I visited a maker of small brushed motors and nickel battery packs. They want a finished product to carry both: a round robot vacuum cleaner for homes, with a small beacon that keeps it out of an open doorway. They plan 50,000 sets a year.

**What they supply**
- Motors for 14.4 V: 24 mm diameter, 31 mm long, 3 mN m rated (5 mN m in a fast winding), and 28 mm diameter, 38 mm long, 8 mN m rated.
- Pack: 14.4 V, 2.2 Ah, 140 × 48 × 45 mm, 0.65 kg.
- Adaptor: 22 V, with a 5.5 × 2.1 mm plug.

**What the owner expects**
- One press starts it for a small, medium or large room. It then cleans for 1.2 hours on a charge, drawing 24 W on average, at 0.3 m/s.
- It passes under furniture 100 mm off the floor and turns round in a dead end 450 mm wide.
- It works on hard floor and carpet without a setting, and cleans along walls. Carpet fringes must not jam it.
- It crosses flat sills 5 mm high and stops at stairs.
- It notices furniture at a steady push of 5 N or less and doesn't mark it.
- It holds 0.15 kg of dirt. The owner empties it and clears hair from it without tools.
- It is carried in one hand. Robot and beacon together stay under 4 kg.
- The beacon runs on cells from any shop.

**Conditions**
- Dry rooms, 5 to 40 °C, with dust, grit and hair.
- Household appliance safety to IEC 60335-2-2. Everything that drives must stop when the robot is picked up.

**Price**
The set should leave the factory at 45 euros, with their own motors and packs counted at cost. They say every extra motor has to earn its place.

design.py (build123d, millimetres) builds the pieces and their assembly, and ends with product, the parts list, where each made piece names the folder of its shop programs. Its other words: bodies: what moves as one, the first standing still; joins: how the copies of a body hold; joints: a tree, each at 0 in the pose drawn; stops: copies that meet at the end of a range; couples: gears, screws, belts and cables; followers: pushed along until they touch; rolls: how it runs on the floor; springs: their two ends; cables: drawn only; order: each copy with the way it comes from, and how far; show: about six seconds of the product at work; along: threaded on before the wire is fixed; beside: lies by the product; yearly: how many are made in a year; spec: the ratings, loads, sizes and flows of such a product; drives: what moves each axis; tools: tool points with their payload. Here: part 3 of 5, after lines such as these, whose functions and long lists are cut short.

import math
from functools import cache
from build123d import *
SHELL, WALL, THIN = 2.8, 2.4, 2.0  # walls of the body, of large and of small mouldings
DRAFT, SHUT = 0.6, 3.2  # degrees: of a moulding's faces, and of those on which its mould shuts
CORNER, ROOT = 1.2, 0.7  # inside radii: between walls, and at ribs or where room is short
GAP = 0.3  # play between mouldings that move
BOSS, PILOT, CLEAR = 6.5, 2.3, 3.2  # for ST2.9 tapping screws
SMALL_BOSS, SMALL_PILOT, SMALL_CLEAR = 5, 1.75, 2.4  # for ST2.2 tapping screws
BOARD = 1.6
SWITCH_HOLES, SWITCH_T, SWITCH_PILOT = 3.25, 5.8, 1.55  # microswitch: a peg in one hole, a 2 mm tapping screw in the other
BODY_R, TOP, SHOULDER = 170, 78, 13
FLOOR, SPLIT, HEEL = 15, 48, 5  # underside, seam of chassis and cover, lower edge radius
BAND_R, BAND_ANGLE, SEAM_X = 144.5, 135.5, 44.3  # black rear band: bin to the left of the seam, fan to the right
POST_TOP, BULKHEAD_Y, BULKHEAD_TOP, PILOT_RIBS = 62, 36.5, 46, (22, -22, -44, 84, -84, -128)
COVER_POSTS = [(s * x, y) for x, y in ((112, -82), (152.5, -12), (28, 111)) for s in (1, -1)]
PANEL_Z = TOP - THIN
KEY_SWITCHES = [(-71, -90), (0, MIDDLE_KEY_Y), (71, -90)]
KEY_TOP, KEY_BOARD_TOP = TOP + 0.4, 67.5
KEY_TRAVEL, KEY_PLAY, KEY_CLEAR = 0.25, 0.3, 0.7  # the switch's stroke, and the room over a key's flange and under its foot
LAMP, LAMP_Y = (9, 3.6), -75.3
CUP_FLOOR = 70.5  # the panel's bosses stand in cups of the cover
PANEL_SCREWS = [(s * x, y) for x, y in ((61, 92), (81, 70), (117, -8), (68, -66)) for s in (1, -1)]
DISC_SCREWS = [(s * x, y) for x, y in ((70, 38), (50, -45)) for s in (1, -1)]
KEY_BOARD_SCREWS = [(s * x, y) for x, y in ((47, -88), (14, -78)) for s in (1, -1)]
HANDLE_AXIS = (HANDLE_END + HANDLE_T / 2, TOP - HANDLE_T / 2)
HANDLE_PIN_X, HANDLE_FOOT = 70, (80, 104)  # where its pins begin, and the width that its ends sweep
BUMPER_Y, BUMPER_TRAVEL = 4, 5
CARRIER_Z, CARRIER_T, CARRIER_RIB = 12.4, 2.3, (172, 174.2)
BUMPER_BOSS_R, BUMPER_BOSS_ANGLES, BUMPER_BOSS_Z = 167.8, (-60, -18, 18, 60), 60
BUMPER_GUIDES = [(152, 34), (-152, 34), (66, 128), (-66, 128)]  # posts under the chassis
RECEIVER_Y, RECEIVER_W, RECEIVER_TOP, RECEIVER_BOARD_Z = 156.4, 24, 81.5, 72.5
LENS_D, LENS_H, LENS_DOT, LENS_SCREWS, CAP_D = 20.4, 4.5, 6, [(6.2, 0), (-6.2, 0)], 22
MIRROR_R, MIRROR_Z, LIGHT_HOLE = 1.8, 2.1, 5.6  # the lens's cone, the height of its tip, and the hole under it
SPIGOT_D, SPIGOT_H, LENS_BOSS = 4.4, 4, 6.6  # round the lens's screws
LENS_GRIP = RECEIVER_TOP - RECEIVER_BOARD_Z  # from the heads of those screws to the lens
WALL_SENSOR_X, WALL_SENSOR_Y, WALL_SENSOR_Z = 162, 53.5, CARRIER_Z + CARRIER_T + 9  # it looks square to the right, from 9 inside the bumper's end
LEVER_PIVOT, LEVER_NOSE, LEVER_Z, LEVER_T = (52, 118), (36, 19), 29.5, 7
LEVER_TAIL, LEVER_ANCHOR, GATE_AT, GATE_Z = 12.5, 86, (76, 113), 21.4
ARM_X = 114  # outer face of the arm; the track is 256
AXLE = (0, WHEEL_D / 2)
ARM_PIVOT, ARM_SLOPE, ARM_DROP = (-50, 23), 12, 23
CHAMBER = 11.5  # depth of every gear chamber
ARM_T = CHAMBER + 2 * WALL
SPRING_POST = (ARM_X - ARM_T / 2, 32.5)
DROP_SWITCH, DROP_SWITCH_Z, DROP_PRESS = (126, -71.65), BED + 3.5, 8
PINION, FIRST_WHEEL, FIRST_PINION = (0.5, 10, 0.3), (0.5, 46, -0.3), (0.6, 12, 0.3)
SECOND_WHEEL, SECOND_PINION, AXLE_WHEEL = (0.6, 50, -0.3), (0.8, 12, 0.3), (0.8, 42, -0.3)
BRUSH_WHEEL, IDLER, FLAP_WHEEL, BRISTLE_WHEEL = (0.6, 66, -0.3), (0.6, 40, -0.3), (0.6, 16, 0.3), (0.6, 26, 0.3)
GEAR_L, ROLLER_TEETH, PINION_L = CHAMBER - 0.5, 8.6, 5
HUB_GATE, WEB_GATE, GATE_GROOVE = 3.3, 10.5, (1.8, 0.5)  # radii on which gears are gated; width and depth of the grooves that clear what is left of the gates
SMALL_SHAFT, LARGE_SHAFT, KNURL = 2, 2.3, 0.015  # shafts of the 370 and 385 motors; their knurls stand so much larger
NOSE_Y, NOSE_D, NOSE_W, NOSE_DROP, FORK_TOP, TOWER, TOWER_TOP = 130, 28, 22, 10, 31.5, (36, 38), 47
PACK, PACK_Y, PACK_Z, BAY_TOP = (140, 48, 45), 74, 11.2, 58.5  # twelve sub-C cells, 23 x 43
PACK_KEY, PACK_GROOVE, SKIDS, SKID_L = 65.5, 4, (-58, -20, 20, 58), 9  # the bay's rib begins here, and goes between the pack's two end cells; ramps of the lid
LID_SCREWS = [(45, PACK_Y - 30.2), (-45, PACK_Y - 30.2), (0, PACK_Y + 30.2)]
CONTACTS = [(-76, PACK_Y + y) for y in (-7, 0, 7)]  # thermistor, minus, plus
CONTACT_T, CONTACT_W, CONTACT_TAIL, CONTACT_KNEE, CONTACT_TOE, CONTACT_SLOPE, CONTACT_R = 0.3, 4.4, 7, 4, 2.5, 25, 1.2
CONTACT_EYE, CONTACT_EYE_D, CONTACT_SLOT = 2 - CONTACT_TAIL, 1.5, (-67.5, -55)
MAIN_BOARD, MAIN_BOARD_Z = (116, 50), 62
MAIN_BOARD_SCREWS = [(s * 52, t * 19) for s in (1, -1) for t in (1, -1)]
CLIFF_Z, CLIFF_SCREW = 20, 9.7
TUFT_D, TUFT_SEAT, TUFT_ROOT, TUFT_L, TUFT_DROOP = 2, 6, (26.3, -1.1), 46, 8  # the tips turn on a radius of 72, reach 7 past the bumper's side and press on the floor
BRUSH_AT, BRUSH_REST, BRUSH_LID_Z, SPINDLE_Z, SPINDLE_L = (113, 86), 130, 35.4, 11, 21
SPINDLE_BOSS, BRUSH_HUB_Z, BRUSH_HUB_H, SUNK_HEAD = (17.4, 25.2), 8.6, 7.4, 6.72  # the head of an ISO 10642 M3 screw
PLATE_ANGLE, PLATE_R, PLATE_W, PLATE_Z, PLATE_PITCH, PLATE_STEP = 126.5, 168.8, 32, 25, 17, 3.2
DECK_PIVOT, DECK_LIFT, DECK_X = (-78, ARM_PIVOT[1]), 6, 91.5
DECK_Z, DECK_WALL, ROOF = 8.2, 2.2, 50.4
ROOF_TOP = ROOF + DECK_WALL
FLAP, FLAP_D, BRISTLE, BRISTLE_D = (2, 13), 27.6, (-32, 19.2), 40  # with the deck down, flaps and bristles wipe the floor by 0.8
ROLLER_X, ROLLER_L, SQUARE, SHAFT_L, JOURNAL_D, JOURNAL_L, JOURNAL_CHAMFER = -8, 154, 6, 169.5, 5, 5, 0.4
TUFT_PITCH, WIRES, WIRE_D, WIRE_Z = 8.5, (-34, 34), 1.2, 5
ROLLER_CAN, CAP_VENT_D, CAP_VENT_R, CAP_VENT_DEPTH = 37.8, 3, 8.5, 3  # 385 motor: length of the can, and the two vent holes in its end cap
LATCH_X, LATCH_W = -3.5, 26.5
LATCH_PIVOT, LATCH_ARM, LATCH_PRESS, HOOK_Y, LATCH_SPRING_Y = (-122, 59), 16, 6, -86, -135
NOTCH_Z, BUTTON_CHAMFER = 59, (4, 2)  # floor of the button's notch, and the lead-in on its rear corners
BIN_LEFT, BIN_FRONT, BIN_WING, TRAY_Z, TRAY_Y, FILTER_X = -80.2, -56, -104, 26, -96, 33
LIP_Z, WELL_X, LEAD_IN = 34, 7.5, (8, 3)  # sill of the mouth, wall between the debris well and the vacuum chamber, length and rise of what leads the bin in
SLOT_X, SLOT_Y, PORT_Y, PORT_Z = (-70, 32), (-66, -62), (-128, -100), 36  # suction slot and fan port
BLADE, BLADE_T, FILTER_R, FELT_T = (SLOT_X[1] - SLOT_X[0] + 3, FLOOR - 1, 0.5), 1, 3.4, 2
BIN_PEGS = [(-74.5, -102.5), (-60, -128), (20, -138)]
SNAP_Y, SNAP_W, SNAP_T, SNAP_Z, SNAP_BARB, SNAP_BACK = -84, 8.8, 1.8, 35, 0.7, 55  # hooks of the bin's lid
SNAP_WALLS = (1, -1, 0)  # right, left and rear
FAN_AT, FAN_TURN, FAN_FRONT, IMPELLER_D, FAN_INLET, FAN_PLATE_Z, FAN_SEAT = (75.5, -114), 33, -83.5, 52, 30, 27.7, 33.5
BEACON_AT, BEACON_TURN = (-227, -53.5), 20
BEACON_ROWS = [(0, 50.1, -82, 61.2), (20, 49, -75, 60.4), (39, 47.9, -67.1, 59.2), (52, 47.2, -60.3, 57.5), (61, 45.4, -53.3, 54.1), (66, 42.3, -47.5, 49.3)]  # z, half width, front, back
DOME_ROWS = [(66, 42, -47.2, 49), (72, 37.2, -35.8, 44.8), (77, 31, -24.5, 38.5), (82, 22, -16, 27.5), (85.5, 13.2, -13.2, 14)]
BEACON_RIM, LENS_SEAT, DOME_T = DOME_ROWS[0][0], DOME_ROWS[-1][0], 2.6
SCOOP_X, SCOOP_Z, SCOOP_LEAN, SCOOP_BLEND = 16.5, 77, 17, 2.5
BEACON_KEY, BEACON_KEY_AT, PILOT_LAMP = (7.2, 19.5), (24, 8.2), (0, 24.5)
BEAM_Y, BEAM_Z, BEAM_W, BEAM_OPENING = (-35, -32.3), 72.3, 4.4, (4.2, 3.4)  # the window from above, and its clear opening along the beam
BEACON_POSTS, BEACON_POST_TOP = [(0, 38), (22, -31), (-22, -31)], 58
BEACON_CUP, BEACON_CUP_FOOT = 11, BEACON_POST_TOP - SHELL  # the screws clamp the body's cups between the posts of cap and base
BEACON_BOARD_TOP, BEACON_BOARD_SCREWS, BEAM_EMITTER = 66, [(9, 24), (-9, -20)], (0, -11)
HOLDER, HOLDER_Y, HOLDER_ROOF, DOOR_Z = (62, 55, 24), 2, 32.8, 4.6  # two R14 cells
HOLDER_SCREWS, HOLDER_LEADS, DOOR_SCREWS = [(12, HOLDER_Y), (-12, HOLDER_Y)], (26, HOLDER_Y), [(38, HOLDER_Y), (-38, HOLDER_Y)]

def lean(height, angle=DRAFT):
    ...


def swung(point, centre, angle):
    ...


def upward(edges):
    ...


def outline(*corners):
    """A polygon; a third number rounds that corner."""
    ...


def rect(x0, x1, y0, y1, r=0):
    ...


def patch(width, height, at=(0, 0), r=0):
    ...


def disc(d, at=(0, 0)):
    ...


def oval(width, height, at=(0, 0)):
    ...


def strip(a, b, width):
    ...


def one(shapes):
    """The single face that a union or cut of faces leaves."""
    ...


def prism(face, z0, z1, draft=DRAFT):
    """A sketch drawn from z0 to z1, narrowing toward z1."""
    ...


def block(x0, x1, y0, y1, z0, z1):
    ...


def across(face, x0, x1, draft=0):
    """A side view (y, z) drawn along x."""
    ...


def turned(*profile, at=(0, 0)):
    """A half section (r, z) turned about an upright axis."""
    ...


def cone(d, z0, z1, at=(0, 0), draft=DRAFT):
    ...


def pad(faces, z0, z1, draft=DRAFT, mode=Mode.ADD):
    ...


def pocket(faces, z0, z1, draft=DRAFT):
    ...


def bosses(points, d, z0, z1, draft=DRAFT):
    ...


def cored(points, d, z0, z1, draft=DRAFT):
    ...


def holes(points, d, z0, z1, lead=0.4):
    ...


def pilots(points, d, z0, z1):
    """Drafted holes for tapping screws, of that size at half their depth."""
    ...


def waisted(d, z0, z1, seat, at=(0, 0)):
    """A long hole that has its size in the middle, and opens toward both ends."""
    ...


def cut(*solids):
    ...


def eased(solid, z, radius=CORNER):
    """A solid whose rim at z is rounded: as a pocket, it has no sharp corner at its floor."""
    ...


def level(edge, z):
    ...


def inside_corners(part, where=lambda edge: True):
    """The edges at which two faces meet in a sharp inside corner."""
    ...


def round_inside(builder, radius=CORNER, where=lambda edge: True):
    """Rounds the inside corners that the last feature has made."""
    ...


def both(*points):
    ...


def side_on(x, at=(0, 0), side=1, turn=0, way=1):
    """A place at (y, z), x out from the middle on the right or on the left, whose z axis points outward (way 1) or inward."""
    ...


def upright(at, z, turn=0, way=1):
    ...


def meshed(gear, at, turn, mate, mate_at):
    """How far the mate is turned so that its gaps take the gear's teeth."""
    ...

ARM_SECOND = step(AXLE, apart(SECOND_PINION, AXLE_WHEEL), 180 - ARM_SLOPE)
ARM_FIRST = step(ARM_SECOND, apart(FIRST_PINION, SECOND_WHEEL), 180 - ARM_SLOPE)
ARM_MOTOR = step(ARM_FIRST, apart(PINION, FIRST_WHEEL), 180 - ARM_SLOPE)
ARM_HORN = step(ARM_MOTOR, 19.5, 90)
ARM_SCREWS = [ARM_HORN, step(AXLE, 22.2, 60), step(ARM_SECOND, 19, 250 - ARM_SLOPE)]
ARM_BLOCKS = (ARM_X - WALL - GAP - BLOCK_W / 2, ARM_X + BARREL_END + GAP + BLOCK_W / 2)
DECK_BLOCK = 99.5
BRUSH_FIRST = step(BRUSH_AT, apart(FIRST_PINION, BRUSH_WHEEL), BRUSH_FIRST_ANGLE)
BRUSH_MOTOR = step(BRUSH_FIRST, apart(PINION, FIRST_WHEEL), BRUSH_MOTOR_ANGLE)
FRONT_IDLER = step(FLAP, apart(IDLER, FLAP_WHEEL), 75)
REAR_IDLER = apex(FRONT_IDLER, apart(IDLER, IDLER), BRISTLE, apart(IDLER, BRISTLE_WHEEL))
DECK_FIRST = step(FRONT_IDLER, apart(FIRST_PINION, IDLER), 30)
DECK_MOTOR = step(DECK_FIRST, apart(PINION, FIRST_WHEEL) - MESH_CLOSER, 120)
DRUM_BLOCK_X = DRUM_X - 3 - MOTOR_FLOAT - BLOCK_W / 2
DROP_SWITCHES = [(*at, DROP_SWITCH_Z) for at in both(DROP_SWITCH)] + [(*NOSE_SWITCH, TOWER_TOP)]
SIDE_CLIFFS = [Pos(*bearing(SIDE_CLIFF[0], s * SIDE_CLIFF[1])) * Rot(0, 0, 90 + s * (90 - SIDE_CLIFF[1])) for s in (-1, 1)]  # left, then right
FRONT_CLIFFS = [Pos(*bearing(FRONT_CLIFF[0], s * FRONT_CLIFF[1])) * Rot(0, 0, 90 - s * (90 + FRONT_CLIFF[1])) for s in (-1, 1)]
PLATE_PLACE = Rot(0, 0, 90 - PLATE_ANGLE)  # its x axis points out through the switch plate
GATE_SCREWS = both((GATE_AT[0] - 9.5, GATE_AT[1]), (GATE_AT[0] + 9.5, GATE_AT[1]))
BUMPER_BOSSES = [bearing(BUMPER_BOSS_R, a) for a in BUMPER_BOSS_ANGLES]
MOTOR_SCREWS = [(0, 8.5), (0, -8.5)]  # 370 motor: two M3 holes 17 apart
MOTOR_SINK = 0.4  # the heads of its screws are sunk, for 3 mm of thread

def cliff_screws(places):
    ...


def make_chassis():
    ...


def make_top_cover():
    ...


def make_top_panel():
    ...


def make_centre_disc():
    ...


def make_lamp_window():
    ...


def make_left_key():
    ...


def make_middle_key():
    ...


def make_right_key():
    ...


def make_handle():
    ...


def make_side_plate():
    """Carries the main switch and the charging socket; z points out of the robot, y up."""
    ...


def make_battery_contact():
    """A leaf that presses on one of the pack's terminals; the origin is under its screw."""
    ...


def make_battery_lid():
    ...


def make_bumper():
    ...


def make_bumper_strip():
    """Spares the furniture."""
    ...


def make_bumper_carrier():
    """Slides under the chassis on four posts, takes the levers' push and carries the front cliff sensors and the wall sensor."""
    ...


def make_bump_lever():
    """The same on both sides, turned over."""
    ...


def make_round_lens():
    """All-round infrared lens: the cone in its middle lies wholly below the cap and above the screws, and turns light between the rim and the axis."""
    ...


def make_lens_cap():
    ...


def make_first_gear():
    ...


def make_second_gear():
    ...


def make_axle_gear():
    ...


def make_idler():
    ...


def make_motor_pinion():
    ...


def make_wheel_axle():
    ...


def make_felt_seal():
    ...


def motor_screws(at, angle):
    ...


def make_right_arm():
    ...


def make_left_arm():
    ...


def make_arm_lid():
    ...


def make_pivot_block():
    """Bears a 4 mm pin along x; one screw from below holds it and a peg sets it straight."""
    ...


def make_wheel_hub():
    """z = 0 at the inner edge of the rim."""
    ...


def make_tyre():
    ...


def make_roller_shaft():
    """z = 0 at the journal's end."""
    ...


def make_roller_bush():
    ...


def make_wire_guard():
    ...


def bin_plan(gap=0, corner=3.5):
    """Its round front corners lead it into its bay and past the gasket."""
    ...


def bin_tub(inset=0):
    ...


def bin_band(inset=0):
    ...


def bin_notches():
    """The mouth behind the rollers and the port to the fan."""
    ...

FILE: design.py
def snap_place(side):
    """On the inner face of the bin's right, left or (side 0) rear wall; x points out of the bin."""
    at = {1: (SEAM_X - 0.5 - WALL, SNAP_Y), -1: (BIN_LEFT + WALL, SNAP_Y), 0: (0, WALL + 0.1 - BODY_R)}[side]
    return Pos(*at) * Rot(0, 0, 90 * side - 90)


def snap_window(side, reach=WALL + 1):
    return snap_place(side) * block(-1, reach, -SNAP_W / 2, SNAP_W / 2, SNAP_Z - 2.6, SNAP_Z + lean(SNAP_BARB + 0.2, 90 - SNAP_BACK))


def snap_shape(side, *profile):
    face = [(-0.5, SPLIT + THIN), (-0.3, SNAP_Z + lean(SNAP_BARB + 0.3, 90 - SNAP_BACK)), (SNAP_BARB, SNAP_Z)]
    return snap_place(side) * (Location(Plane.XZ) * prism(outline(*face, *profile), -SNAP_W, SNAP_W, 0) & prism(patch(14, SNAP_W), SPLIT + THIN, SNAP_Z - 4, SHUT))


def snap_hook(side):
    """A lead-in of 30 degrees: each holds about 10 N, and lets go when the lid is pulled off for the filter."""
    return snap_shape(side, (SNAP_BARB - 0.05, SNAP_Z - 0.7), (-0.5, SNAP_Z - 2.7), (-0.3 - SNAP_T, SNAP_Z - 2.7), (-0.55 - SNAP_T, SPLIT + THIN))


def snap_notch(side):
    """The mould reaches down to the hook's barb through this."""
    return snap_shape(side, (4, SNAP_Z), (4 + lean(SPLIT + THIN - SNAP_Z, SHUT), SPLIT + THIN))


def make_bin():
    floor, (x0, x1), (y0, y1) = FLOOR + WALL, SLOT_X, SLOT_Y
    with BuildPart() as tub:
        add(bin_tub() - bin_tub(WALL))
        round_inside(tub)
        cut(*bin_notches())
        pad(rect(x0 - 1.6, x1 + 1.6, y0 - 1.6, y1 + 1.6), FLOOR, FLOOR - 3, 0)  # lips that take the blades
        pad(rect(x0 - 1.6, x1 + 1.6, y0 - 1.6, y1 + 1.6), floor, floor + 2, 0)
        pocket(rect(x0, x1, y0, y1), FLOOR - 3, floor + 2)
        cut(across(outline((BIN_FRONT - 3, FLOOR), (BIN_FRONT + 1, FLOOR), (BIN_FRONT + 1, FLOOR + 2)), -100, 100))  # leads it on to the rails
        pad(rect(BIN_LEFT + 1, WELL_X + 0.8, TRAY_Y - 0.6, TRAY_Y + 1.6), floor, TRAY_Z - THIN)  # walls of the debris well
        add(prism(rect(WELL_X - 1.1, WELL_X + 1.1, -BODY_R, TRAY_Y - 0.05), floor, SPLIT) & bin_tub(1))
        fillet(inside_corners(tub.part, lambda edge: level(edge, floor) and edge.length > 20 and edge.center().Y < y0 - 5), ROOT)
        pad([rect(x - 0.9, x + 0.9, TRAY_Y, y0 - 5) for x in (-72, FILTER_X - 6)] + [rect(-21, -19, y1 + 1, BIN_FRONT - 1)], floor, TRAY_Z - THIN)  # the tray lies on these
        round_inside(tub, ROOT, lambda edge: edge.length > 20 and edge.center().Y < y0 - 5)
        pad(rect(FILTER_X - 3.5, SEAM_X - 2, TRAY_Y, TRAY_Y + 2.2), floor, SPLIT)  # front wall of the clean side
        round_inside(tub, ROOT)
        pad([patch(1.6, 50, (FILTER_X + s * 2.7, -127)) for s in (1, -1)], floor, floor + 3, 0)  # the filter stands between these
        bosses(BIN_PEGS, 7.6, floor, SPLIT)
        cored(BIN_PEGS, 3.8, FLOOR, SPLIT - 8)
        holes(BIN_PEGS, 3, SPLIT, SPLIT - 6.5)
        cut(*[snap_window(side) for side in SNAP_WALLS])
    return tub.part


def latch_notch(wall=0):
    """Its mouth flares, so that it finds the button."""
    half, throat = LATCH_W / 2 + 0.7 + wall, -BAND_R - 5
    right = [(half, -180), (half, throat), (half + 4, throat + 10)]
    return prism(outline(*[(LATCH_X + x, y) for x, y in right], *[(LATCH_X - x, y) for x, y in right[::-1]]), TOP + 1, NOTCH_Z - wall)


def hook_pocket(wall=0):
    return rect(LATCH_X - LATCH_ARM / 2 - 1 - wall, LATCH_X + LATCH_ARM / 2 + 1 + wall, HOOK_Y - 6 - wall, HOOK_Y + 0.7 + wall)


def make_bin_lid():
    top = SPLIT + THIN
    with BuildPart() as lid:
        add(bin_band() - (bin_band(WALL) - latch_notch(THIN)))
        round_inside(lid)
        pad(one(bin_plan() & disc(2 * BAND_R + 4)), SPLIT, top, 0)
        round_inside(lid, ROOT, lambda edge: level(edge, top) and edge.length > 20)
        add([prism(patch(THIN, 50, (x, -155)), TOP, SPLIT) & bin_band(1) for x in (WELL_X, FILTER_X - 0.75)])  # these part the hollow over the well's wall and the filter
        round_inside(lid, ROOT, lambda edge: edge.center().X > FILTER_X - 3)
        cut(latch_notch())
        cut(across(outline((BIN_FRONT - 4, top), (BIN_FRONT, top), (BIN_FRONT, top - 1.2)), -100, 100))  # leads it in under the deck's roof
        pad(hook_pocket(1.8), SPLIT, SPLIT - 2.2, 0)
        pocket(hook_pocket(), top, SPLIT - 0.4, 0)
        pad([patch(1.6, 34, (FILTER_X + s * 2.7, -120)) for s in (1, -1)], SPLIT, SPLIT - 3, 0)
        add([turned((0, SPLIT), (1.38, SPLIT), (1.32, SPLIT - 4.6), (0.9, SPLIT - 5), (0, SPLIT - 5), at=at) for at in BIN_PEGS])
        cut(*[snap_notch(side) for side in (1, -1)])
        pad(snap_place(0) * rect(-0.8 - SNAP_T, 1, -SNAP_W / 2 - GAP, SNAP_W / 2 + GAP), NOTCH_Z - 1, SPLIT)  # root of the rear hook
        add([snap_hook(side) for side in SNAP_WALLS])
    return lid.part


def make_bin_tray():
    """Roofs the suction duct. What the rollers throw in falls behind it into the well, or stays on it behind the mouth's lip."""
    left, right, front, notch = BIN_LEFT + WALL + 0.45, SEAM_X - 0.5 - WALL - 0.45, BIN_FRONT - WALL - 0.45, (FILTER_X - 3.7, TRAY_Y + 2.4)
    with BuildPart() as tray:
        pad(outline((left, TRAY_Y), (notch[0], TRAY_Y), notch, (right, notch[1], CORNER), (right, front, 1.5), (left, front, 1.5)), TRAY_Z - THIN, TRAY_Z, 0)
        pad(rect(WELL_X - 1.1, notch[0], TRAY_Y, TRAY_Y + 1.7), TRAY_Z, SPLIT - 0.1)
    return tray.part


FILTER_Y = (-math.sqrt((BODY_R - WALL - 1) ** 2 - (FILTER_X + 1.7) ** 2), TRAY_Y - 0.2)
FILTER = (FILTER_Y[1] - FILTER_Y[0], SPLIT - FLOOR - WALL - 0.2)


def make_filter_frame():
    length, height = FILTER
    with BuildPart() as frame:
        with BuildSketch():
            RectangleRounded(length, height, FILTER_R)
            with GridLocations(length / 3 - 1.2, 0, 3, 1):
                RectangleRounded(length / 3 - 3.6, height - 7, 1, mode=Mode.SUBTRACT)
        extrude(amount=1.5)
    return frame.part


def felt_corners():
    """The felt stands out round its frame, and presses on floor, walls and lid."""
    x, y = FILTER[0] / 2, FILTER[1] / 2 + 0.5
    return [(-x - 1.7, -y, FILTER_R), (x + 0.8, -y, 0.5), (x + 0.8, y, 0.5), (-x - 1.9, y, 0.5)]


def make_filter_felt():
    with BuildPart() as felt:
        with BuildSketch():
            add(outline(*felt_corners()))
        extrude(amount=FELT_T)
    return felt.part


def make_vacuum_blade():
    with BuildPart() as blade:
        with BuildSketch():
            RectangleRounded(*BLADE)
        extrude(amount=BLADE_T)
    return blade.part


def make_bin_latch():
    """A rocker on the deck: the button is at its rear, a hook at its front. x runs forward, y up, z across."""
    (y, z), crest, foot, tail = LATCH_PIVOT, -BAND_R - 0.7, 62.5, -168.6
    heel = swung((-141, ROOF_TOP), LATCH_PIVOT, -LATCH_PRESS)
    button = outline((crest, foot), (crest, TOP, 0.8), (-158.5, TOP, 1.5), (-168, 67, 2), (tail, foot + 1.5), (-166.4, foot + 1.5), (-166, 66.6), (-157.6, TOP - 2.2), (crest - 2.2, TOP - 2.2, CORNER), (crest - 2.2, foot))
    arm = outline((crest - 1, foot), (-142.6, foot, ROOT), (heel[0] - 1.2, heel[1]), (heel[0] + 1.2, heel[1]), (-140.2, foot, ROOT), (y - 3, foot), (y, z - 1), (y + 10, ROOF_TOP + 1.4), (HOOK_Y - 12, ROOF_TOP + 1.4), (HOOK_Y - 12, ROOF_TOP), (HOOK_Y - 9, ROOF_TOP),
                  (HOOK_Y - 9, ROOF_TOP + 1.4), (HOOK_Y - 5.4, ROOF_TOP + 1.4, ROOT), (HOOK_Y - 5.4, ROOF + 0.4), (HOOK_Y - 1, SPLIT + 0.3), (HOOK_Y, SPLIT + 0.3), (HOOK_Y, ROOF_TOP + 3.8, 2), (y + 10.5, ROOF_TOP + 3.8), (y - 1.5, foot + 2.4), (y - 5, foot + 3.4), (crest - 1, foot + 3.4))
    with BuildPart() as latch:
        for s in (1, -1):
            pad(button, 0, s * LATCH_W / 2)
            pad([arm, disc(7.6, LATCH_PIVOT)], 0, s * LATCH_ARM / 2)
        pad(outline((crest - 1, foot + 1), (crest - 1, TOP - 1), (-158, TOP - 1), (-167, 66.6), (-167, foot + 1.5)), -1, 1, 0)  # web
        round_inside(latch, ROOT, lambda edge: edge.length > 5)
        corner = [(tail - BUTTON_CHAMFER[0], LATCH_W / 2 - 2 * BUTTON_CHAMFER[1]), (tail + BUTTON_CHAMFER[0], LATCH_W / 2), (tail - BUTTON_CHAMFER[0], LATCH_W / 2)]
        cut(*[Location(Plane.XZ) * prism(outline(*[(u, s * v) for u, v in corner]), -TOP, -SPLIT, 0) for s in (1, -1)])
        add(Pos(LATCH_SPRING_Y, 0) * Rot(-90, 0, 0) * cone(3.6, foot + 0.5, foot - 2, draft=0))  # the spring's peg
        cut(waisted(3.15, -LATCH_ARM / 2, LATCH_ARM / 2, 4, LATCH_PIVOT))
    return latch.part


# ---------------------------------------------------------------- beacon


def beacon_ring(z, half, front, back, inset=0):
    return Pos(0, 0, z) * oval(2 * (half - inset), back - front - 2 * inset, (0, (front + back) / 2)).outer_wire()


def beacon_skin(inset=0):
    return Solid.make_loft([beacon_ring(*row, inset * more) for row, more in zip(BEACON_ROWS, (1, 1, 1.03, 1.1, 1.25, 1.5))])


def beacon_foot(gap):
    return Pos(0, 0, 0) * upward(beacon_ring(*BEACON_ROWS[0], THIN + gap).edges())


def dome(sunk=0):
    return Solid.make_loft([beacon_ring(z - sunk, *row, sunk / 6) for z, *row in DOME_ROWS])


def scoops(wall=0):
    x, z = SCOOP_X - wall * 0.75, SCOOP_Z - wall
    return [Location(Plane.XZ) * prism(outline((s * x, z, SCOOP_BLEND + wall), (s * 60, z), (s * 60, z + 14), (s * (x - lean(14, SCOOP_LEAN)), z + 14)), -60, 60, 0) for s in (1, -1)]


def make_beacon_body():
    with BuildPart() as shell:
        add(beacon_skin() - (beacon_skin(THIN) - block(-60, 60, -90, 70, BEACON_RIM - THIN, BEACON_RIM + 1)))
        round_inside(shell)
        pocket(oval(72, 84), BEACON_RIM, BEACON_RIM - THIN, 0)
        bosses(BEACON_POSTS, BEACON_CUP, BEACON_RIM, BEACON_CUP_FOOT)  # cups for the cap's posts
        cored(BEACON_POSTS, BOSS + 0.8, BEACON_RIM, BEACON_POST_TOP)
        holes(BEACON_POSTS, CLEAR, BEACON_POST_TOP, BEACON_CUP_FOOT, 0)
    return shell.part


def beam_window():
    return prism(strip((0, BEAM_Y[1]), (0, BEAM_Y[0]), BEAM_W + 2 * lean(LENS_SEAT - BEAM_Z, SHUT)), LENS_SEAT, BEACON_RIM + 1, SHUT)

def beam_way():
    """An arch under the window's rear lip and a trough in its front lip leave the beam a level way out."""
    (width, height), middle = BEAM_OPENING, sum(BEAM_Y) / 2
    section = lambda way: one(oval(width, height, (0, BEAM_Z)) + outline(*[(x * (width / 2 + lean(z, 1)), BEAM_Z + way * z) for x, z in ((-1, 0), (1, 0), (1, 5), (-1, 5))]))
    return [Location(Plane.XZ) * prism(section(way), -middle, 12 * way - middle, 0) for way in (1, -1)]


def make_beacon_cap():
    r, rim = LENS_D / 2 + GATE_GROOVE[1], LENS_SEAT + 2
    with BuildPart() as cap:
        add(dome().cut(*scoops()) - dome(DOME_T).cut(*scoops(THIN)))
        add(turned((r, LENS_SEAT), (r + 2.1, LENS_SEAT), (r + 1.8, rim, 0.8), (r + 0.1, rim)))  # rim round the lens, clear of its gate
        pocket([oval(BEACON_KEY[0] + 2 * GAP, BEACON_KEY[1] + 2 * GAP, at) for at in both(BEACON_KEY_AT)], SCOOP_Z, SCOOP_Z - THIN, 0)
        cut(beam_window(), *beam_way())
        holes([PILOT_LAMP], 1.8, LENS_SEAT, BEACON_RIM + 1, 0)
        bosses(LENS_SCREWS, LENS_BOSS, LENS_SEAT - 1, LENS_SEAT - LENS_GRIP)
        holes([(0, 0)], LIGHT_HOLE, LENS_SEAT, LENS_SEAT - DOME_T, 0)
        cored(LENS_SCREWS, SMALL_CLEAR + 0.1, LENS_SEAT - LENS_GRIP, LENS_SEAT - SPIGOT_H)
        cored(LENS_SCREWS, SPIGOT_D + 0.2, LENS_SEAT, LENS_SEAT - SPIGOT_H - 0.1)
        add([cone(BOSS + 0.4, LENS_SEAT, BEACON_POST_TOP, at) - (block(-60, 60, -60, 60, BEACON_RIM, 110) - dome(1)) for at in BEACON_POSTS])
        add([cone(SMALL_BOSS + 0.3, LENS_SEAT, BEACON_BOARD_TOP, at) & dome(1) for at in BEACON_BOARD_SCREWS])
        pilots(BEACON_POSTS, PILOT, BEACON_POST_TOP, BEACON_POST_TOP + 8.5)
        pilots(BEACON_BOARD_SCREWS, SMALL_PILOT, BEACON_BOARD_TOP, BEACON_BOARD_TOP + 9)
    return cap.part


def make_beacon_key():
    flange, (width, length) = SCOOP_Z - THIN - KEY_PLAY, BEACON_KEY
    with BuildPart() as cap:
        add(Solid.make_loft([Pos(0, 0, z) * oval(width + more, length + more).outer_wire() for z, more in ((flange, 0.1), (SCOOP_Z + 1, 0))], True))
        fillet(cap.faces().sort_by(Axis.Z)[-1].edges(), 0.6)
        pad(oval(width + 2.4, length + 2.4), flange, flange - 1, 0)
        bosses([(0, 0)], 2.6, flange - 1, BEACON_BOARD_TOP + 5, 0)
        bosses([(0, 8), (0, -8)], 2, flange - 1, BEACON_BOARD_TOP + KEY_CLEAR)  # feet that keep it from tipping
    return cap.part


def holder_bay(gap=0):
    return patch(HOLDER[0] + 2 + 2 * gap, HOLDER[1] + 2 + 2 * gap, (0, HOLDER_Y), 2 + gap)


def door_plan(gap=0):
    return one(holder_bay(1.5 + gap) + strip(*DOOR_SCREWS, 9 + 2 * gap))


def make_beacon_base():
    with BuildPart() as base:
        pad(beacon_foot(0.6), 0, THIN, 0)
        bosses(BEACON_POSTS, 11.4, THIN, BEACON_CUP_FOOT)
        round_inside(base)
        pad(door_plan(THIN), THIN, DOOR_Z + THIN)
        pad(holder_bay(THIN), DOOR_Z + THIN, HOLDER_ROOF + THIN)
        bosses(DOOR_SCREWS, SMALL_BOSS, DOOR_Z + THIN, 10)
        bosses(HOLDER_SCREWS, SMALL_BOSS, HOLDER_ROOF + THIN, HOLDER_ROOF + 5)
        pad(patch(8, 5, (0, BEACON_POSTS[0][1] - 4.5)), THIN, HOLDER_ROOF)  # ties the rear post to the bay
        pocket(door_plan(GAP), 0, DOOR_Z)
        cut(eased(prism(holder_bay(), DOOR_Z, HOLDER_ROOF), HOLDER_ROOF, ROOT))
        cored(BEACON_POSTS, 7.6, 0, BEACON_CUP_FOOT - WALL)
        holes(BEACON_POSTS, CLEAR, BEACON_CUP_FOOT - WALL, BEACON_CUP_FOOT, 0)
        pilots(DOOR_SCREWS, SMALL_PILOT, DOOR_Z, 10)
        pilots(HOLDER_SCREWS, SMALL_PILOT, HOLDER_ROOF, HOLDER_ROOF + 5)
        holes([HOLDER_LEADS], 5, HOLDER_ROOF, HOLDER_ROOF + THIN, 0)
    return base.part


def make_beacon_door():
    with BuildPart() as door:
        pad(door_plan(), 0, THIN, 0)
        holes(DOOR_SCREWS, SMALL_CLEAR, 0, THIN, 0)
    return door.part


# ---------------------------------------------------------------- circuit boards

# Sockets of the main board: what is plugged in, ways, place on the board, and the way that the socket faces (0 forward, 90 left)
SOCKET_BACK, PLUG_H, PLUG_OUT = 6.5, 8, 2.05
PH, EH = (2, 1.95, 1.35, 6.25, 4.8), (2.5, 2.5, 1.5, 6.7, 4.2)  # JST side-entry series: pitch; from the pins to the side, the back and the mouth; height
REAR_EDGE, FRONT_EDGE, SIDE_EDGE = SOCKET_BACK - MAIN_BOARD[1] / 2, MAIN_BOARD[1] / 2 - SOCKET_BACK, MAIN_BOARD[0] / 2 - SOCKET_BACK
SOCKETS = {"left wheel": (5, (-42, REAR_EDGE), 180), "left drop": (2, (-31, REAR_EDGE), 180), "keys": (6, (-19, REAR_EDGE), 180), "fan": (2, (-6, REAR_EDGE), 180),
           "charger": (4, (5.2, REAR_EDGE), 180), "main switch": (4, (17.6, REAR_EDGE), 180), "rollers": (2, (31.2, REAR_EDGE), 180), "right wheel": (5, (42, REAR_EDGE), 180),
           "left bump": (3, (-43, FRONT_EDGE), 0), "left front cliff": (3, (-18, FRONT_EDGE), 0), "nose drop": (2, (-4, FRONT_EDGE), 0), "receiver": (3, (6, FRONT_EDGE), 0),
           "right front cliff": (3, (18, FRONT_EDGE), 0), "wall": (3, (34, FRONT_EDGE), 0), "right bump": (3, (43, FRONT_EDGE), 0),
           "battery": (5, (-SIDE_EDGE, 3), 90), "left cliff": (3, (-SIDE_EDGE, -10), 90),
           "right drop": (2, (SIDE_EDGE, -10), 270), "side brush": (3, (SIDE_EDGE, -0.9), 270), "right cliff": (3, (SIDE_EDGE, 9.2), 270)}
# Pack, charger and the two-wire motors take the wider series, each with its own number of ways; only fan and rollers share a plug, and its pin-out
POWER_SOCKETS = {"fan": "Motor connector-1", "rollers": "Motor connector-2", "side brush": "Brush connector-1", "charger": "Charger connector-1", "battery": "Battery connector-1"}
SERIES = {name: EH if name in POWER_SOCKETS else PH for name in SOCKETS}
SIGNAL_SOCKETS = {ways: [name for name in SOCKETS if SERIES[name] == PH and SOCKETS[name][0] == ways] for ways in range(2, 7)}
SENSOR_PADS, ENCODER_PADS, RECEIVER_PADS, KEY_PADS, BEACON_PADS = (-7.2, 0), (0, -9.4), (0, 5.4), (-24, -73), (20, -9)  # where each board's cable is soldered, or plugged in at the receiver's
SENSOR_CLIPS = [(0, 1.9), (0, -1.9)]  # holes for the clips of a TCRT5000
MOTOR_TABS, TAIL, TAIL_BOSS = 9, 30.8, 1.5  # 370 motor: tabs from the axis, length of the can and of its rear boss


def board(plan, screws=(), bores=()):
    with BuildPart() as laminate:
        with BuildSketch():
            add(plan)
            for at, d in [(at, SMALL_CLEAR) for at in screws] + list(bores):
                with Locations(at):
                    Circle(d / 2, mode=Mode.SUBTRACT)
        extrude(amount=BOARD)
    return laminate.part


def make_main_board():
    return board(patch(*MAIN_BOARD, r=2), MAIN_BOARD_SCREWS)


def make_key_board():
    right = [(29, -112, 2), (33, -99.5, 2), (88, -99.5, 2), (88, -79, 2), (36, -79, 2), (32, -69, 2)]
    return board(outline(*right, *[(-x, y, r) for x, y, r in right[::-1]]), KEY_BOARD_SCREWS)


def make_sensor_board():
    return board(rect(-9, 13, -5.5, 5.5, 1), [(CLIFF_SCREW, 0)], [(at, 2.5) for at in SENSOR_CLIPS])


def make_encoder_board():
    return board(disc(25), bores=[((0, 0), 3.2), ((MOTOR_TABS, 0), 2.2), ((-MOTOR_TABS, 0), 2.2)])


def make_receiver_board():
    return board(outline((-9.5, -11.5, 1), (9.5, -11.5, 1), (9.5, 2, 1), (5, 7.6, 1), (-5, 7.6, 1), (-9.5, 2, 1)), LENS_SCREWS)


def make_beacon_board():
    return board(outline((-31, -11, 3), (-14, -25, 3), (14, -25, 3), (31, -11, 3), (31, 19, 3), (14, 30, 3), (-14, 30, 3), (-31, 19, 3)), BEACON_BOARD_SCREWS)


# ---------------------------------------------------------------- springs: wire, outside diameter, active coils, free length, fitted length

ARM_SPRING = (0.7, 7, 50, 50, round(SPRING_POST[1] - 2 - ARM_HORN[0] - 2.6, 1))
ARM_SPRING_TENSION = 2  # N, wound into its closed coils
LEVER_SPRING = (0.5, 5, 26, 21, LEVER_ANCHOR - 2 - LEVER_PIVOT[0] - 3)
NOSE_SPRING = (0.6, 10, 12, 27, TOWER_TOP - 2.2 - FORK_TOP)
LATCH_SPRING = (0.7, 6, 5, 13, 9.9)  # 10 N as fitted; the button takes 4 to 6 N


def spring(wire, outer, coils, free, fitted):
    with BuildPart() as coil:
        with BuildSketch():
            Circle(outer / 2)
            Circle(outer / 2 - wire, mode=Mode.SUBTRACT)
        extrude(amount=fitted)
    return coil.part


def make_arm_spring():
    return spring(*ARM_SPRING)


def make_lever_spring():
    return spring(*LEVER_SPRING)


def make_nose_spring():
    return spring(*NOSE_SPRING)


def make_latch_spring():
    return spring(*LATCH_SPRING)


# ---------------------------------------------------------------- bought parts


def pan_screw(d, length, head, high, point):
    with BuildPart() as screw:
        add(turned((0, -length), (0.1 * d if point > 1 else 0.38 * d, -length), (d / 2, point - length), (d / 2, 0), (head / 2, 0), (head / 2, high * 0.55), (head * 0.32, high), (0, high)))
        pocket([patch(head * 0.5, head * 0.12), patch(head * 0.12, head * 0.5)], high, high * 0.4, 0)
    return screw.part


@cache
def make_tapping_screw(d, length):
    return pan_screw(d, length, 1.9 * d, 0.83 * d, 0.8 * d)


@cache
def make_machine_screw(length):
    return pan_screw(3, length, 5.6, 2.4, 0.36)


def make_sunk_screw():
    """ISO 10642 M3 x 8; the origin is on its head."""
    r = SUNK_HEAD / 2
    with BuildPart() as screw:
        add(turned((0, -8), (1.2, -8), (1.5, -7.7), (1.5, 1.5 - r), (r, 0), (0, 0)))
        with BuildSketch():
            RegularPolygon(1, 6, major_radius=False)
        extrude(amount=-1.3, mode=Mode.SUBTRACT)
    return screw.part


@cache
def make_dowel(d, length):
    with BuildPart() as pin:
        with BuildSketch():
            Circle(d / 2)
        extrude(amount=length)
        chamfer(pin.edges().filter_by(GeomType.CIRCLE), d / 10)
    return pin.part


@cache
def make_ring(inner, outer, length):
    """Washers, bushes, the encoder's magnet and the foam collar."""
    with BuildPart() as ring:
        with BuildSketch():
            Circle(outer / 2)
            Circle(inner / 2, mode=Mode.SUBTRACT)
        extrude(amount=length)
    return ring.part


def motor_can(d, length, boss, boss_h, shaft, screws, thread, tabs, tab_l):
    with BuildPart() as can:
        add(turned((shaft / 2 + 0.02, boss_h), (boss / 2, boss_h), (boss / 2, 0), (d / 2, 0, 0.9), (d / 2, 5.5 - length), (d / 2 - 0.5, 5.5 - length), (d / 2 - 0.5, -length),
                   (boss / 2, -length), (boss / 2, -length - TAIL_BOSS), (shaft / 2 + 0.02, -length - TAIL_BOSS)))
        holes([(screws, 0), (-screws, 0)], thread, 0, -3.5, 0)
        pad([patch(0.4, 2, (x, 0)) for x in (tabs, -tabs)], -length, -length - tab_l, 0)
    return can.part


@cache
def make_small_motor():
    return motor_can(24.4, TAIL, 6.4, 1.7, 2, MOTOR_SCREWS[0][1], 3, MOTOR_TABS, 3.5)


def make_roller_motor():
    with BuildPart() as can:
        add(motor_can(27.7, ROLLER_CAN, 10, 2, 2.3, 8, 2.5, MOTOR_TABS, 5))
        holes([(0, CAP_VENT_R), (0, -CAP_VENT_R)], CAP_VENT_D, -ROLLER_CAN, CAP_VENT_DEPTH - ROLLER_CAN, 0)
    return can.part


@cache
def make_motor_shaft(d, front, rear):
    r = (d + KNURL) / 2
    with BuildPart() as shaft:
        add(turned((0, -rear), (d / 2, -rear), (d / 2, 2.5), (r, 2.6), (r, front - 0.2), (d / 2 - 0.2, front), (0, front)))
    return shaft.part


SWITCH_HINGE = (-5.4, 5.3)  # microswitch 12.8 x 6.5 x 5.8, lying on its side


def make_microswitch():
    with BuildPart() as case:
        pad(rect(-6.4, 6.4, -1.5, 5, 0.4), 0, SWITCH_T, 0)
        holes(both((SWITCH_HOLES, 0)), 2.1, 0, SWITCH_T, 0)
        pocket(rect(-2.75, -0.25, 2.2, 5), 2.05, 3.75, 0)
        holes([SWITCH_HINGE], 1.3, 1.2, 4.6, 0)
        pad([rect(x - 0.25, x + 0.25, -5, -1.5) for x in (-5.08, 0, 5.08)], 2.3, 3.5, 0)
    return case.part


def make_microswitch_lever():
    """At rest; the origin is on its hinge."""
    with BuildPart() as lever:
        pad([disc(1.2), Rot(0, 0, 12.5) * rect(0, 10.8, -0.15, 0.15)], 1.3, 4.5, 0)
        pad(rect(3.1, 4.7, -1.3, 0.8), 2.1, 3.7, 0)  # the plunger
    return lever.part


def make_tact_switch():
    with BuildPart() as body:
        pad(patch(6, 6), 0, 3.5, 0)
        holes([(0, 0)], 3.7, 3.5, 2.7 - KEY_TRAVEL, 0)
        pad([patch(9, 0.7, (0, y)) for y in (2.25, -2.25)], 0, 0.3, 0)
    return body.part


def make_tact_button():
    with BuildPart() as button:
        add(turned((0, 2.7), (1.75, 2.7), (1.75, 4.85), (1.6, 5), (0, 5)))
    return button.part


def make_main_switch():
    """Rocker switch 15 x 10.5; z = 0 on the panel's face."""
    with BuildPart() as housing:
        pad(patch(15, 10.5, r=1), 0, 1.5, 0)
        pad(patch(13.2, 8.2), 0, -10.5, 0)
        add([Location(Plane.XZ) * prism(outline((s * 6.55, -1.7), (s * 7.3, -2.4), (s * 6.55, -6.8)), -1.9, 1.9, 0) for s in (1, -1)])  # snap wedges
        pocket(patch(11.2, 6.8), 1.5, -4, 0)
        cut(Pos(0, 0, 0.75) * Location(Plane.XZ) * cone(1.3, -3.85, 3.85, draft=0))
        pad([patch(0.8, 2.8, (x, 0)) for x in (0, 5)], -10.5, -16.5, 0)
    return housing.part


def make_main_rocker():
    with BuildPart() as rocker:
        face = one(disc(10.9) & outline((0, 1.05), (5.5, 2.1), (5.5, -2), (-5.5, -2), (-5.5, 2.1)))
        add([Pos(0, 0, 0.75) * Location(Plane.XZ) * solid for solid in (prism(Rot(0, 0, 11) * face, -3.25, 3.25, 0), cone(1.2, -3.8, 3.8, draft=0))])
    return rocker.part


def make_charging_socket():
    """For a 5.5 x 2.1 barrel plug."""
    with BuildPart() as socket:
        add(turned((0, -13), (3.25, -13), (3.25, -8), (4, -8), (4, 0), (5, 0), (5, 2), (2.85, 2), (2.85, -7), (1, -7), (1, 1), (0, 1)))
    return socket.part


def make_socket_nut():
    with BuildPart() as nut:
        with BuildSketch():
            RegularPolygon(6.5, 6, major_radius=False)
            Circle(4, mode=Mode.SUBTRACT)
        extrude(amount=4)
    return nut.part


def make_battery_pack():
    with BuildPart() as pack:
        with BuildSketch():
            with GridLocations((PACK[0] - 24) / 5, PACK[1] - 24, 6, 2):
                Circle(12)
            Rectangle(PACK[0] - 24, PACK[1] - 3)  # the sleeve
            Rectangle(PACK[0] - 3, PACK[1] - 24)
            add(rect(PACK_KEY - 1, PACK[0], -PACK_GROOVE / 2, PACK_GROOVE / 2, 1), mode=Mode.SUBTRACT)  # keyway
        extrude(amount=PACK[2] - 0.2)
        pad([patch(10, 5.6, (CONTACT_SLOT[1] - 4, y - PACK_Y), 1) for _, y in CONTACTS], PACK[2] - 0.2, PACK[2], 0)  # contact pads
    return pack.part


@cache
def make_socket(ways, series=PH):
    """Side-entry JST socket with the lead's keyed plug in it; the origin is in the row of pins."""
    pitch, side, back, mouth, high = series
    row = (ways - 1) * pitch / 2
    with BuildPart() as socket:
        pad(rect(-row - side, row + side, -back, mouth), 0, high, 0)
        pad(rect(0.5 - row - side, row + side - 0.5, mouth, mouth + PLUG_OUT), 0.4, high - 0.2, 0)
        pocket(rect(0.5 - row, row - 0.5, 2, mouth), high, high - 0.6, 0)  # keyway
    return socket.part


def make_upright_socket():
    """Top-entry JST PH socket of three ways with the lead's keyed plug in it; the origin is in the row of pins."""
    with BuildPart() as socket:
        pad(rect(-3.95, 3.95, -1.7, 2.8), 0, 6, 0)
        pad(rect(-3.45, 3.45, -1.3, 2.4), 6, PLUG_H, 0)
        pocket(rect(-1.5, 1.5, -1.7, -1.2), 6, 2, 0)  # keyway
    return socket.part


def make_reflex_sensor():
    """Emitter and phototransistor in a black holder; it looks along -z."""
    with BuildPart() as sensor:
        pad(patch(10.2, 5.8), 0, -5, 0)
        pad(patch(1, 5.8), -5, -7, 0)
        add([turned((0, -5), (1.5, -5), (1.5, -6.8, 1.2), (0, -6.8), at=(x, 0)) for x in (2.4, -2.4)])
    return sensor.part


def make_light_gate():
    with BuildPart() as gate:
        pad(strip((-9.5, 0), (9.5, 0), 6.4), 0, 2, 0)
        pad(patch(12.8, 6.4), 2, 11, 0)
        pocket(patch(3.2, 7), 11, 3, 0)
        holes([(-9.5, 0), (9.5, 0)], SMALL_CLEAR, 0, 2, 0)
    return gate.part


def make_receiver():
    with BuildPart() as module:
        pad(patch(4, 5), 0, 2.4, 0)
        add(turned((0, 2.4), (1.8, 2.4), (1.8, 4, 1.5), (0, 4)))
    return module.part


@cache
def make_emitter(bent):
    """5 mm infrared diode; a bent one stands on its legs and looks along -y."""
    lamp = turned((0, 0), (2.9, 0), (2.9, 1), (2.5, 1), (2.5, 8.6, 2.4), (0, 8.6))
    high = BEAM_Z - BEACON_BOARD_TOP
    with BuildPart() as diode:
        add([Pos(0, -1.5, high) * Rot(90, 0, 0) * lamp, block(-1.5, 1.5, -0.25, 0.25, 0, high), block(-1.5, 1.5, -1.5, 0.25, high - 0.25, high + 0.25)] if bent else lamp)
    return diode.part


def make_strip_brush():
    """Nylon tufts in a 3 mm back; it runs along z and stands out along x."""
    with BuildPart() as brush:
        pad(rect(5, 8, -1.47, 1.47), -ROLLER_L / 2, ROLLER_L / 2, 0)
        for k in range(-9, 9):
            pad(outline((8, -1), (BRISTLE_D / 2 - 0.1, -1.9), (BRISTLE_D / 2 - 0.1, 1.9), (8, 1)), (k + 0.5) * TUFT_PITCH - 2.4, (k + 0.5) * TUFT_PITCH + 2.4, 0)
    return brush.part


def make_tuft():
    """A bundle of nylon bristles along z."""
    with BuildPart() as tuft:
        add(turned((0, 0), (TUFT_D / 2, 0), (TUFT_D / 2, TUFT_SEAT), (1.3, TUFT_L), (0, TUFT_L)))
    return tuft.part


CELL_Y, CELL_Z = 13.4, 15  # R14 cells in their holder


def make_cell_holder():
    with BuildPart() as holder:
        pad(patch(*HOLDER[:2], r=1), 0, HOLDER[2], 0)
        pocket(patch(HOLDER[0] - 3, HOLDER[1] - 2), HOLDER[2], 2, 0)
        holes([(x, 0) for x, _ in HOLDER_SCREWS], SMALL_CLEAR, 0, 2, 0)
        add([side_on(25, (y, CELL_Z), s) * cone(8, 0, 4.5, draft=0) for y in (CELL_Y, -CELL_Y) for s in (1, -1)])  # contacts
    return holder.part


def make_cell():
    with BuildPart() as cell:
        add(turned((0, -25), (13, -25, 0.6), (13, 23.5, 0.6), (3.5, 23.5), (3.5, 25), (0, 25)))
    return cell.part


# ---------------------------------------------------------------- assembly

SIDES = (1, -1)  # right, then left
ARM_TURNS = [0, meshed(AXLE_WHEEL, AXLE, 0, SECOND_PINION, ARM_SECOND)]
ARM_TURNS.append(meshed(SECOND_WHEEL, ARM_SECOND, ARM_TURNS[1], FIRST_PINION, ARM_FIRST))
ARM_TURNS.append(meshed(FIRST_WHEEL, ARM_FIRST, ARM_TURNS[2], PINION, ARM_MOTOR))
BRUSH_TURNS = [BRUSH_REST, meshed(BRUSH_WHEEL, BRUSH_AT, BRUSH_REST, FIRST_PINION, BRUSH_FIRST)]
BRUSH_TURNS.append(meshed(FIRST_WHEEL, BRUSH_FIRST, BRUSH_TURNS[1], PINION, BRUSH_MOTOR))
FLAP_TURN = 45
FRONT_IDLER_TURN = meshed(FLAP_WHEEL, FLAP, FLAP_TURN, IDLER, FRONT_IDLER)
REAR_IDLER_TURN = meshed(IDLER, FRONT_IDLER, FRONT_IDLER_TURN, IDLER, REAR_IDLER)
BRISTLE_TURN = meshed(IDLER, REAR_IDLER, REAR_IDLER_TURN, BRISTLE_WHEEL, BRISTLE) - 360 / BRISTLE_WHEEL[1]
DECK_FIRST_TURN = meshed(IDLER, FRONT_IDLER, FRONT_IDLER_TURN, FIRST_PINION, DECK_FIRST)
DECK_MOTOR_TURN = meshed(FIRST_WHEEL, DECK_FIRST, DECK_FIRST_TURN, PINION, DECK_MOTOR)
GEAR_IN = WALL + (CHAMBER - GEAR_L) / 2  # where a gear begins, from the case's outer face
BUMPER_PLACE = Pos(0, BUMPER_Y)
WALL_SENSOR_PLACE = BUMPER_PLACE * side_on(WALL_SENSOR_X, (WALL_SENSOR_Y, WALL_SENSOR_Z), turn=90, way=-1)
CLIFF_PLACES = [SIDE_CLIFFS[0], *[BUMPER_PLACE * place for place in FRONT_CLIFFS], SIDE_CLIFFS[1]]  # from left to right
SENSOR_PLACES = [place * Pos(0, 0, CLIFF_Z) for place in CLIFF_PLACES] + [WALL_SENSOR_PLACE]
RECEIVER_PLACE = BUMPER_PLACE * Pos(0, RECEIVER_Y, RECEIVER_BOARD_Z)
PLATE_FACE = PLATE_PLACE * side_on(PLATE_R, (0, (PLATE_Z + SPLIT) / 2))
SWITCH_PLACE, JACK_PLACE = PLATE_FACE * Pos(PLATE_PITCH / 2, 0) * Rot(0, 0, 90), PLATE_FACE * Pos(2 - PLATE_PITCH / 2, 0)
DROP_PLACES = [Pos(*at) for at in DROP_SWITCHES]
SOCKET_PLACES = {name: Pos(x, PACK_Y + y, MAIN_BOARD_Z + BOARD) * Rot(0, 0, turn) for name, (_, (x, y), turn) in SOCKETS.items()}
BEACON = Pos(*BEACON_AT) * Rot(0, 0, BEACON_TURN)
BEACON_KEYS = both(BEACON_KEY_AT)
HOLDER_PLACE = BEACON * upright((0, HOLDER_Y), HOLDER_ROOF, way=-1)
FILTER_AT = (sum(FILTER_Y) / 2, (FLOOR + WALL + SPLIT) / 2)
BLOCK_PLACES = ([Pos(s * x, *ARM_PIVOT) for s in SIDES for x in ARM_BLOCKS] + [Pos(s * DECK_BLOCK, *DECK_PIVOT) * Rot(0, 0, 180) for s in SIDES] + [Pos(DRUM_BLOCK_X, *DECK_MOTOR)])
ENCODER_PLACES = [side_on(ARM_X + TAIL + TAIL_BOSS, ARM_MOTOR, s, 90 * s - ARM_SLOPE) for s in SIDES]

if __name__ == "__main__":
    long_screw, screw, mid_small, small = (make_tapping_screw(*size) for size in ((2.9, 13), (2.9, 9.5), (2.2, 9.5), (2.2, 6.5)))
    first_gear, second_gear, axle_gear, motor_pinion, idler, pivot_block = make_first_gear(), make_second_gear(), make_axle_gear(), make_motor_pinion(), make_idler(), make_pivot_block()
    arm_lid, axle, hub, tyre, felt, arm_spring = make_arm_lid(), make_wheel_axle(), make_wheel_hub(), make_tyre(), make_felt_seal(), make_arm_spring()
    lever, lever_spring, gate, lens, lens_cap = make_bump_lever(), make_lever_spring(), make_light_gate(), make_round_lens(), make_lens_cap()
    microswitch, switch_lever, tact, tact_button = make_microswitch(), make_microswitch_lever(), make_tact_switch(), make_tact_button()
    sensor_board, sensor, encoder_board, tuft, strip_brush = make_sensor_board(), make_reflex_sensor(), make_encoder_board(), make_tuft(), make_strip_brush()
    roller_shaft, roller_bush, wire_guard, blade, beacon_key, cell = make_roller_shaft(), make_roller_bush(), make_wire_guard(), make_vacuum_blade(), make_beacon_key(), make_cell()
    gear_pin, motor, contact = make_dowel(2, 16), make_small_motor(), make_battery_contact()
    tact_places = [Pos(*at, KEY_BOARD_TOP) for at in KEY_SWITCHES] + [BEACON * Pos(*at, BEACON_BOARD_TOP) for at in BEACON_KEYS]
    lens_places = [BUMPER_PLACE * Pos(0, RECEIVER_Y, RECEIVER_TOP), BEACON * Pos(0, 0, LENS_SEAT)]
    brush_motor_z, fan_motor_z = BRUSH_LID_Z + WALL, FAN_SEAT + WALL

    assembly = Compound(children=[
        Location() * make_chassis(),  # Chassis-1
        Location() * make_top_cover(),  # Top cover-1
        *[upright(at, POST_TOP - WALL, way=-1) * long_screw for at in COVER_POSTS],  # Cover screw
        Location() * make_top_panel(),  # Top panel-1
        Location() * make_centre_disc(),  # Centre disc-1
        *[upright(at, CUP_FLOOR - 1.6, way=-1) * small for at in PANEL_SCREWS + DISC_SCREWS],  # Panel screw
        Pos(0, LAMP_Y, PANEL_Z) * make_lamp_window(),  # Lamp window-1
        Location() * make_left_key(),  # Left key-1
        Location() * make_middle_key(),  # Middle key-1
        Location() * make_right_key(),  # Right key-1
        Pos(0, 0, KEY_BOARD_TOP - BOARD) * make_key_board(),  # Key board-1
        *[place * tact for place in tact_places],  # Key switch
        *[place * tact_button for place in tact_places],  # Key switch plunger
        *[upright(at, KEY_BOARD_TOP - BOARD, way=-1) * small for at in KEY_BOARD_SCREWS],  # Key board screw
        Location() * make_handle(),  # Handle-1
        *[side_on(HANDLE_PIN_X, HANDLE_AXIS, s) * make_dowel(3, 30) for s in SIDES],  # Handle pin
        PLATE_FACE * make_side_plate(),  # Side plate-1
        SWITCH_PLACE * make_main_switch(),  # Main switch-1
        SWITCH_PLACE * make_main_rocker(),  # Main switch rocker-1
        JACK_PLACE * make_charging_socket(),  # Charging socket-1
        JACK_PLACE * upright((0, 0), -THIN - 4, 90) * make_socket_nut(),  # Socket nut-1
        Pos(0, PACK_Y, PACK_Z) * make_battery_pack(),  # Battery pack-1
        *[Pos(*at, MAIN_BOARD_Z) * contact for at in CONTACTS],  # Battery contact
        *[Pos(*at, MAIN_BOARD_Z + CONTACT_T) * small for at in CONTACTS],  # Contact screw
        Location() * make_battery_lid(),  # Battery lid-1
        *[upright(at, FLOOR - 2.2, way=-1) * screw for at in LID_SCREWS],  # Battery lid screw
        Pos(0, PACK_Y, MAIN_BOARD_Z) * make_main_board(),  # Main board-1
        *[Pos(x, PACK_Y + y, MAIN_BOARD_Z + BOARD) * small for x, y in MAIN_BOARD_SCREWS],  # Main board screw
        *[SOCKET_PLACES[name] * make_socket(2) for name in SIGNAL_SOCKETS[2]],  # Two-way connector
        *[SOCKET_PLACES[name] * make_socket(3) for name in SIGNAL_SOCKETS[3]],  # Three-way connector
        *[SOCKET_PLACES[name] * make_socket(4) for name in SIGNAL_SOCKETS[4]],  # Four-way connector
        *[SOCKET_PLACES[name] * make_socket(5) for name in SIGNAL_SOCKETS[5]],  # Five-way connector
        *[SOCKET_PLACES[name] * make_socket(6) for name in SIGNAL_SOCKETS[6]],  # Six-way connector
        *[SOCKET_PLACES[name] * make_socket(2, EH) for name in ("fan", "rollers")],  # Motor connector
        SOCKET_PLACES["side brush"] * make_socket(3, EH),  # Brush connector-1
        SOCKET_PLACES["charger"] * make_socket(4, EH),  # Charger connector-1
        SOCKET_PLACES["battery"] * make_socket(5, EH),  # Battery connector-1
        *[place * sensor_board for place in SENSOR_PLACES],  # Sensor board
        *[place * sensor for place in SENSOR_PLACES],  # Reflex sensor
        *[upright(at, CLIFF_Z + BOARD) * small for at in cliff_screws(CLIFF_PLACES)],  # Sensor screw
        *[place * microswitch for place in DROP_PLACES],  # Drop switch
        *[place * Pos(*SWITCH_HINGE) * Rot(0, 0, -press) * switch_lever for place, press in zip(DROP_PLACES, (DROP_PRESS, DROP_PRESS, 0))],  # Drop switch lever
        *[place * Pos(-SWITCH_HOLES, 0, SWITCH_T) * make_tapping_screw(2, 10) for place in DROP_PLACES],  # Switch screw

        BUMPER_PLACE * make_bumper(),  # Bumper-1
        BUMPER_PLACE * make_bumper_strip(),  # Bumper strip-1
        BUMPER_PLACE * make_bumper_carrier(),  # Bumper carrier-1
        *[BUMPER_PLACE * upright(at, BUMPER_BOSS_Z - WALL, way=-1) * screw for at in BUMPER_BOSSES],  # Bumper screw
        *[upright(at, CARRIER_Z - GAP - 1) * make_ring(4.3, 12, 1) for at in BUMPER_GUIDES],  # Guide washer
        *[upright(at, CARRIER_Z - GAP - 1, way=-1) * screw for at in BUMPER_GUIDES],  # Guide screw
        *[Pos(s * LEVER_PIVOT[0], LEVER_PIVOT[1], LEVER_Z) * Rot(0, 90 - 90 * s, 0) * lever for s in SIDES],  # Bump lever
        *[upright(at, LEVER_Z + LEVER_T / 2 + 0.2) * make_ring(3.2, 9, 0.8) for at in both(LEVER_PIVOT)],  # Lever washer
        *[upright(at, LEVER_Z + LEVER_T / 2 + 1) * screw for at in both(LEVER_PIVOT)],  # Lever screw
        *[side_on(LEVER_PIVOT[0] + 3, (LEVER_PIVOT[1] - LEVER_TAIL, LEVER_Z), s) * lever_spring for s in SIDES],  # Lever spring
        *[upright(at, GATE_Z) * gate for at in both(GATE_AT)],  # Light gate
        *[upright(at, GATE_Z + 2) * small for at in GATE_SCREWS],  # Gate screw
        *[place * lens for place in lens_places],  # Round lens
        *[place * Pos(0, 0, LENS_H) * lens_cap for place in lens_places],  # Lens cap
        RECEIVER_PLACE * make_receiver_board(),  # Receiver board-1
        RECEIVER_PLACE * Pos(0, 0, BOARD) * make_receiver(),  # Infrared receiver-1
        RECEIVER_PLACE * upright(RECEIVER_PADS, 0, way=-1) * make_upright_socket(),  # Receiver connector-1

        *[RECEIVER_PLACE * upright(at, 0, way=-1) * mid_small for at in LENS_SCREWS],  # Receiver screw

        side_on(ARM_X) * make_right_arm(),  # Right arm-1
        side_on(-ARM_X) * make_left_arm(),  # Left arm-1
        *[side_on(s * (ARM_X - ARM_T + WALL / 2)) * arm_lid for s in SIDES],  # Arm lid
        *[side_on(ARM_X - ARM_T, at, s, way=-1) * mid_small for s in SIDES for at in ARM_SCREWS],  # Arm screw
        *[side_on(ARM_X, ARM_MOTOR, s, 90 - ARM_SLOPE, -1) * motor for s in SIDES],  # Wheel motor
        *[side_on(ARM_X, ARM_MOTOR, s, way=-1) * make_motor_shaft(SMALL_SHAFT, 10.5, TAIL + 7.5) for s in SIDES],  # Wheel motor shaft
        *[side_on(ARM_X - WALL + MOTOR_SINK, at, s, way=-1) * make_machine_screw(5) for s in SIDES for at in motor_screws(ARM_MOTOR, -ARM_SLOPE)],  # Motor screw
        *[place * encoder_board for place in ENCODER_PLACES],  # Encoder board
        *[place * Pos(0, 0, 3.5) * make_ring(1.97, 14, 2.5) for place in ENCODER_PLACES],  # Encoder magnet
        *[side_on(ARM_X - WALL - GAP, ARM_MOTOR, s, ARM_TURNS[3], -1) * motor_pinion for s in SIDES],  # Motor pinion
        *[side_on(ARM_X - GEAR_IN, ARM_FIRST, s, ARM_TURNS[2], -1) * first_gear for s in SIDES],  # First gear
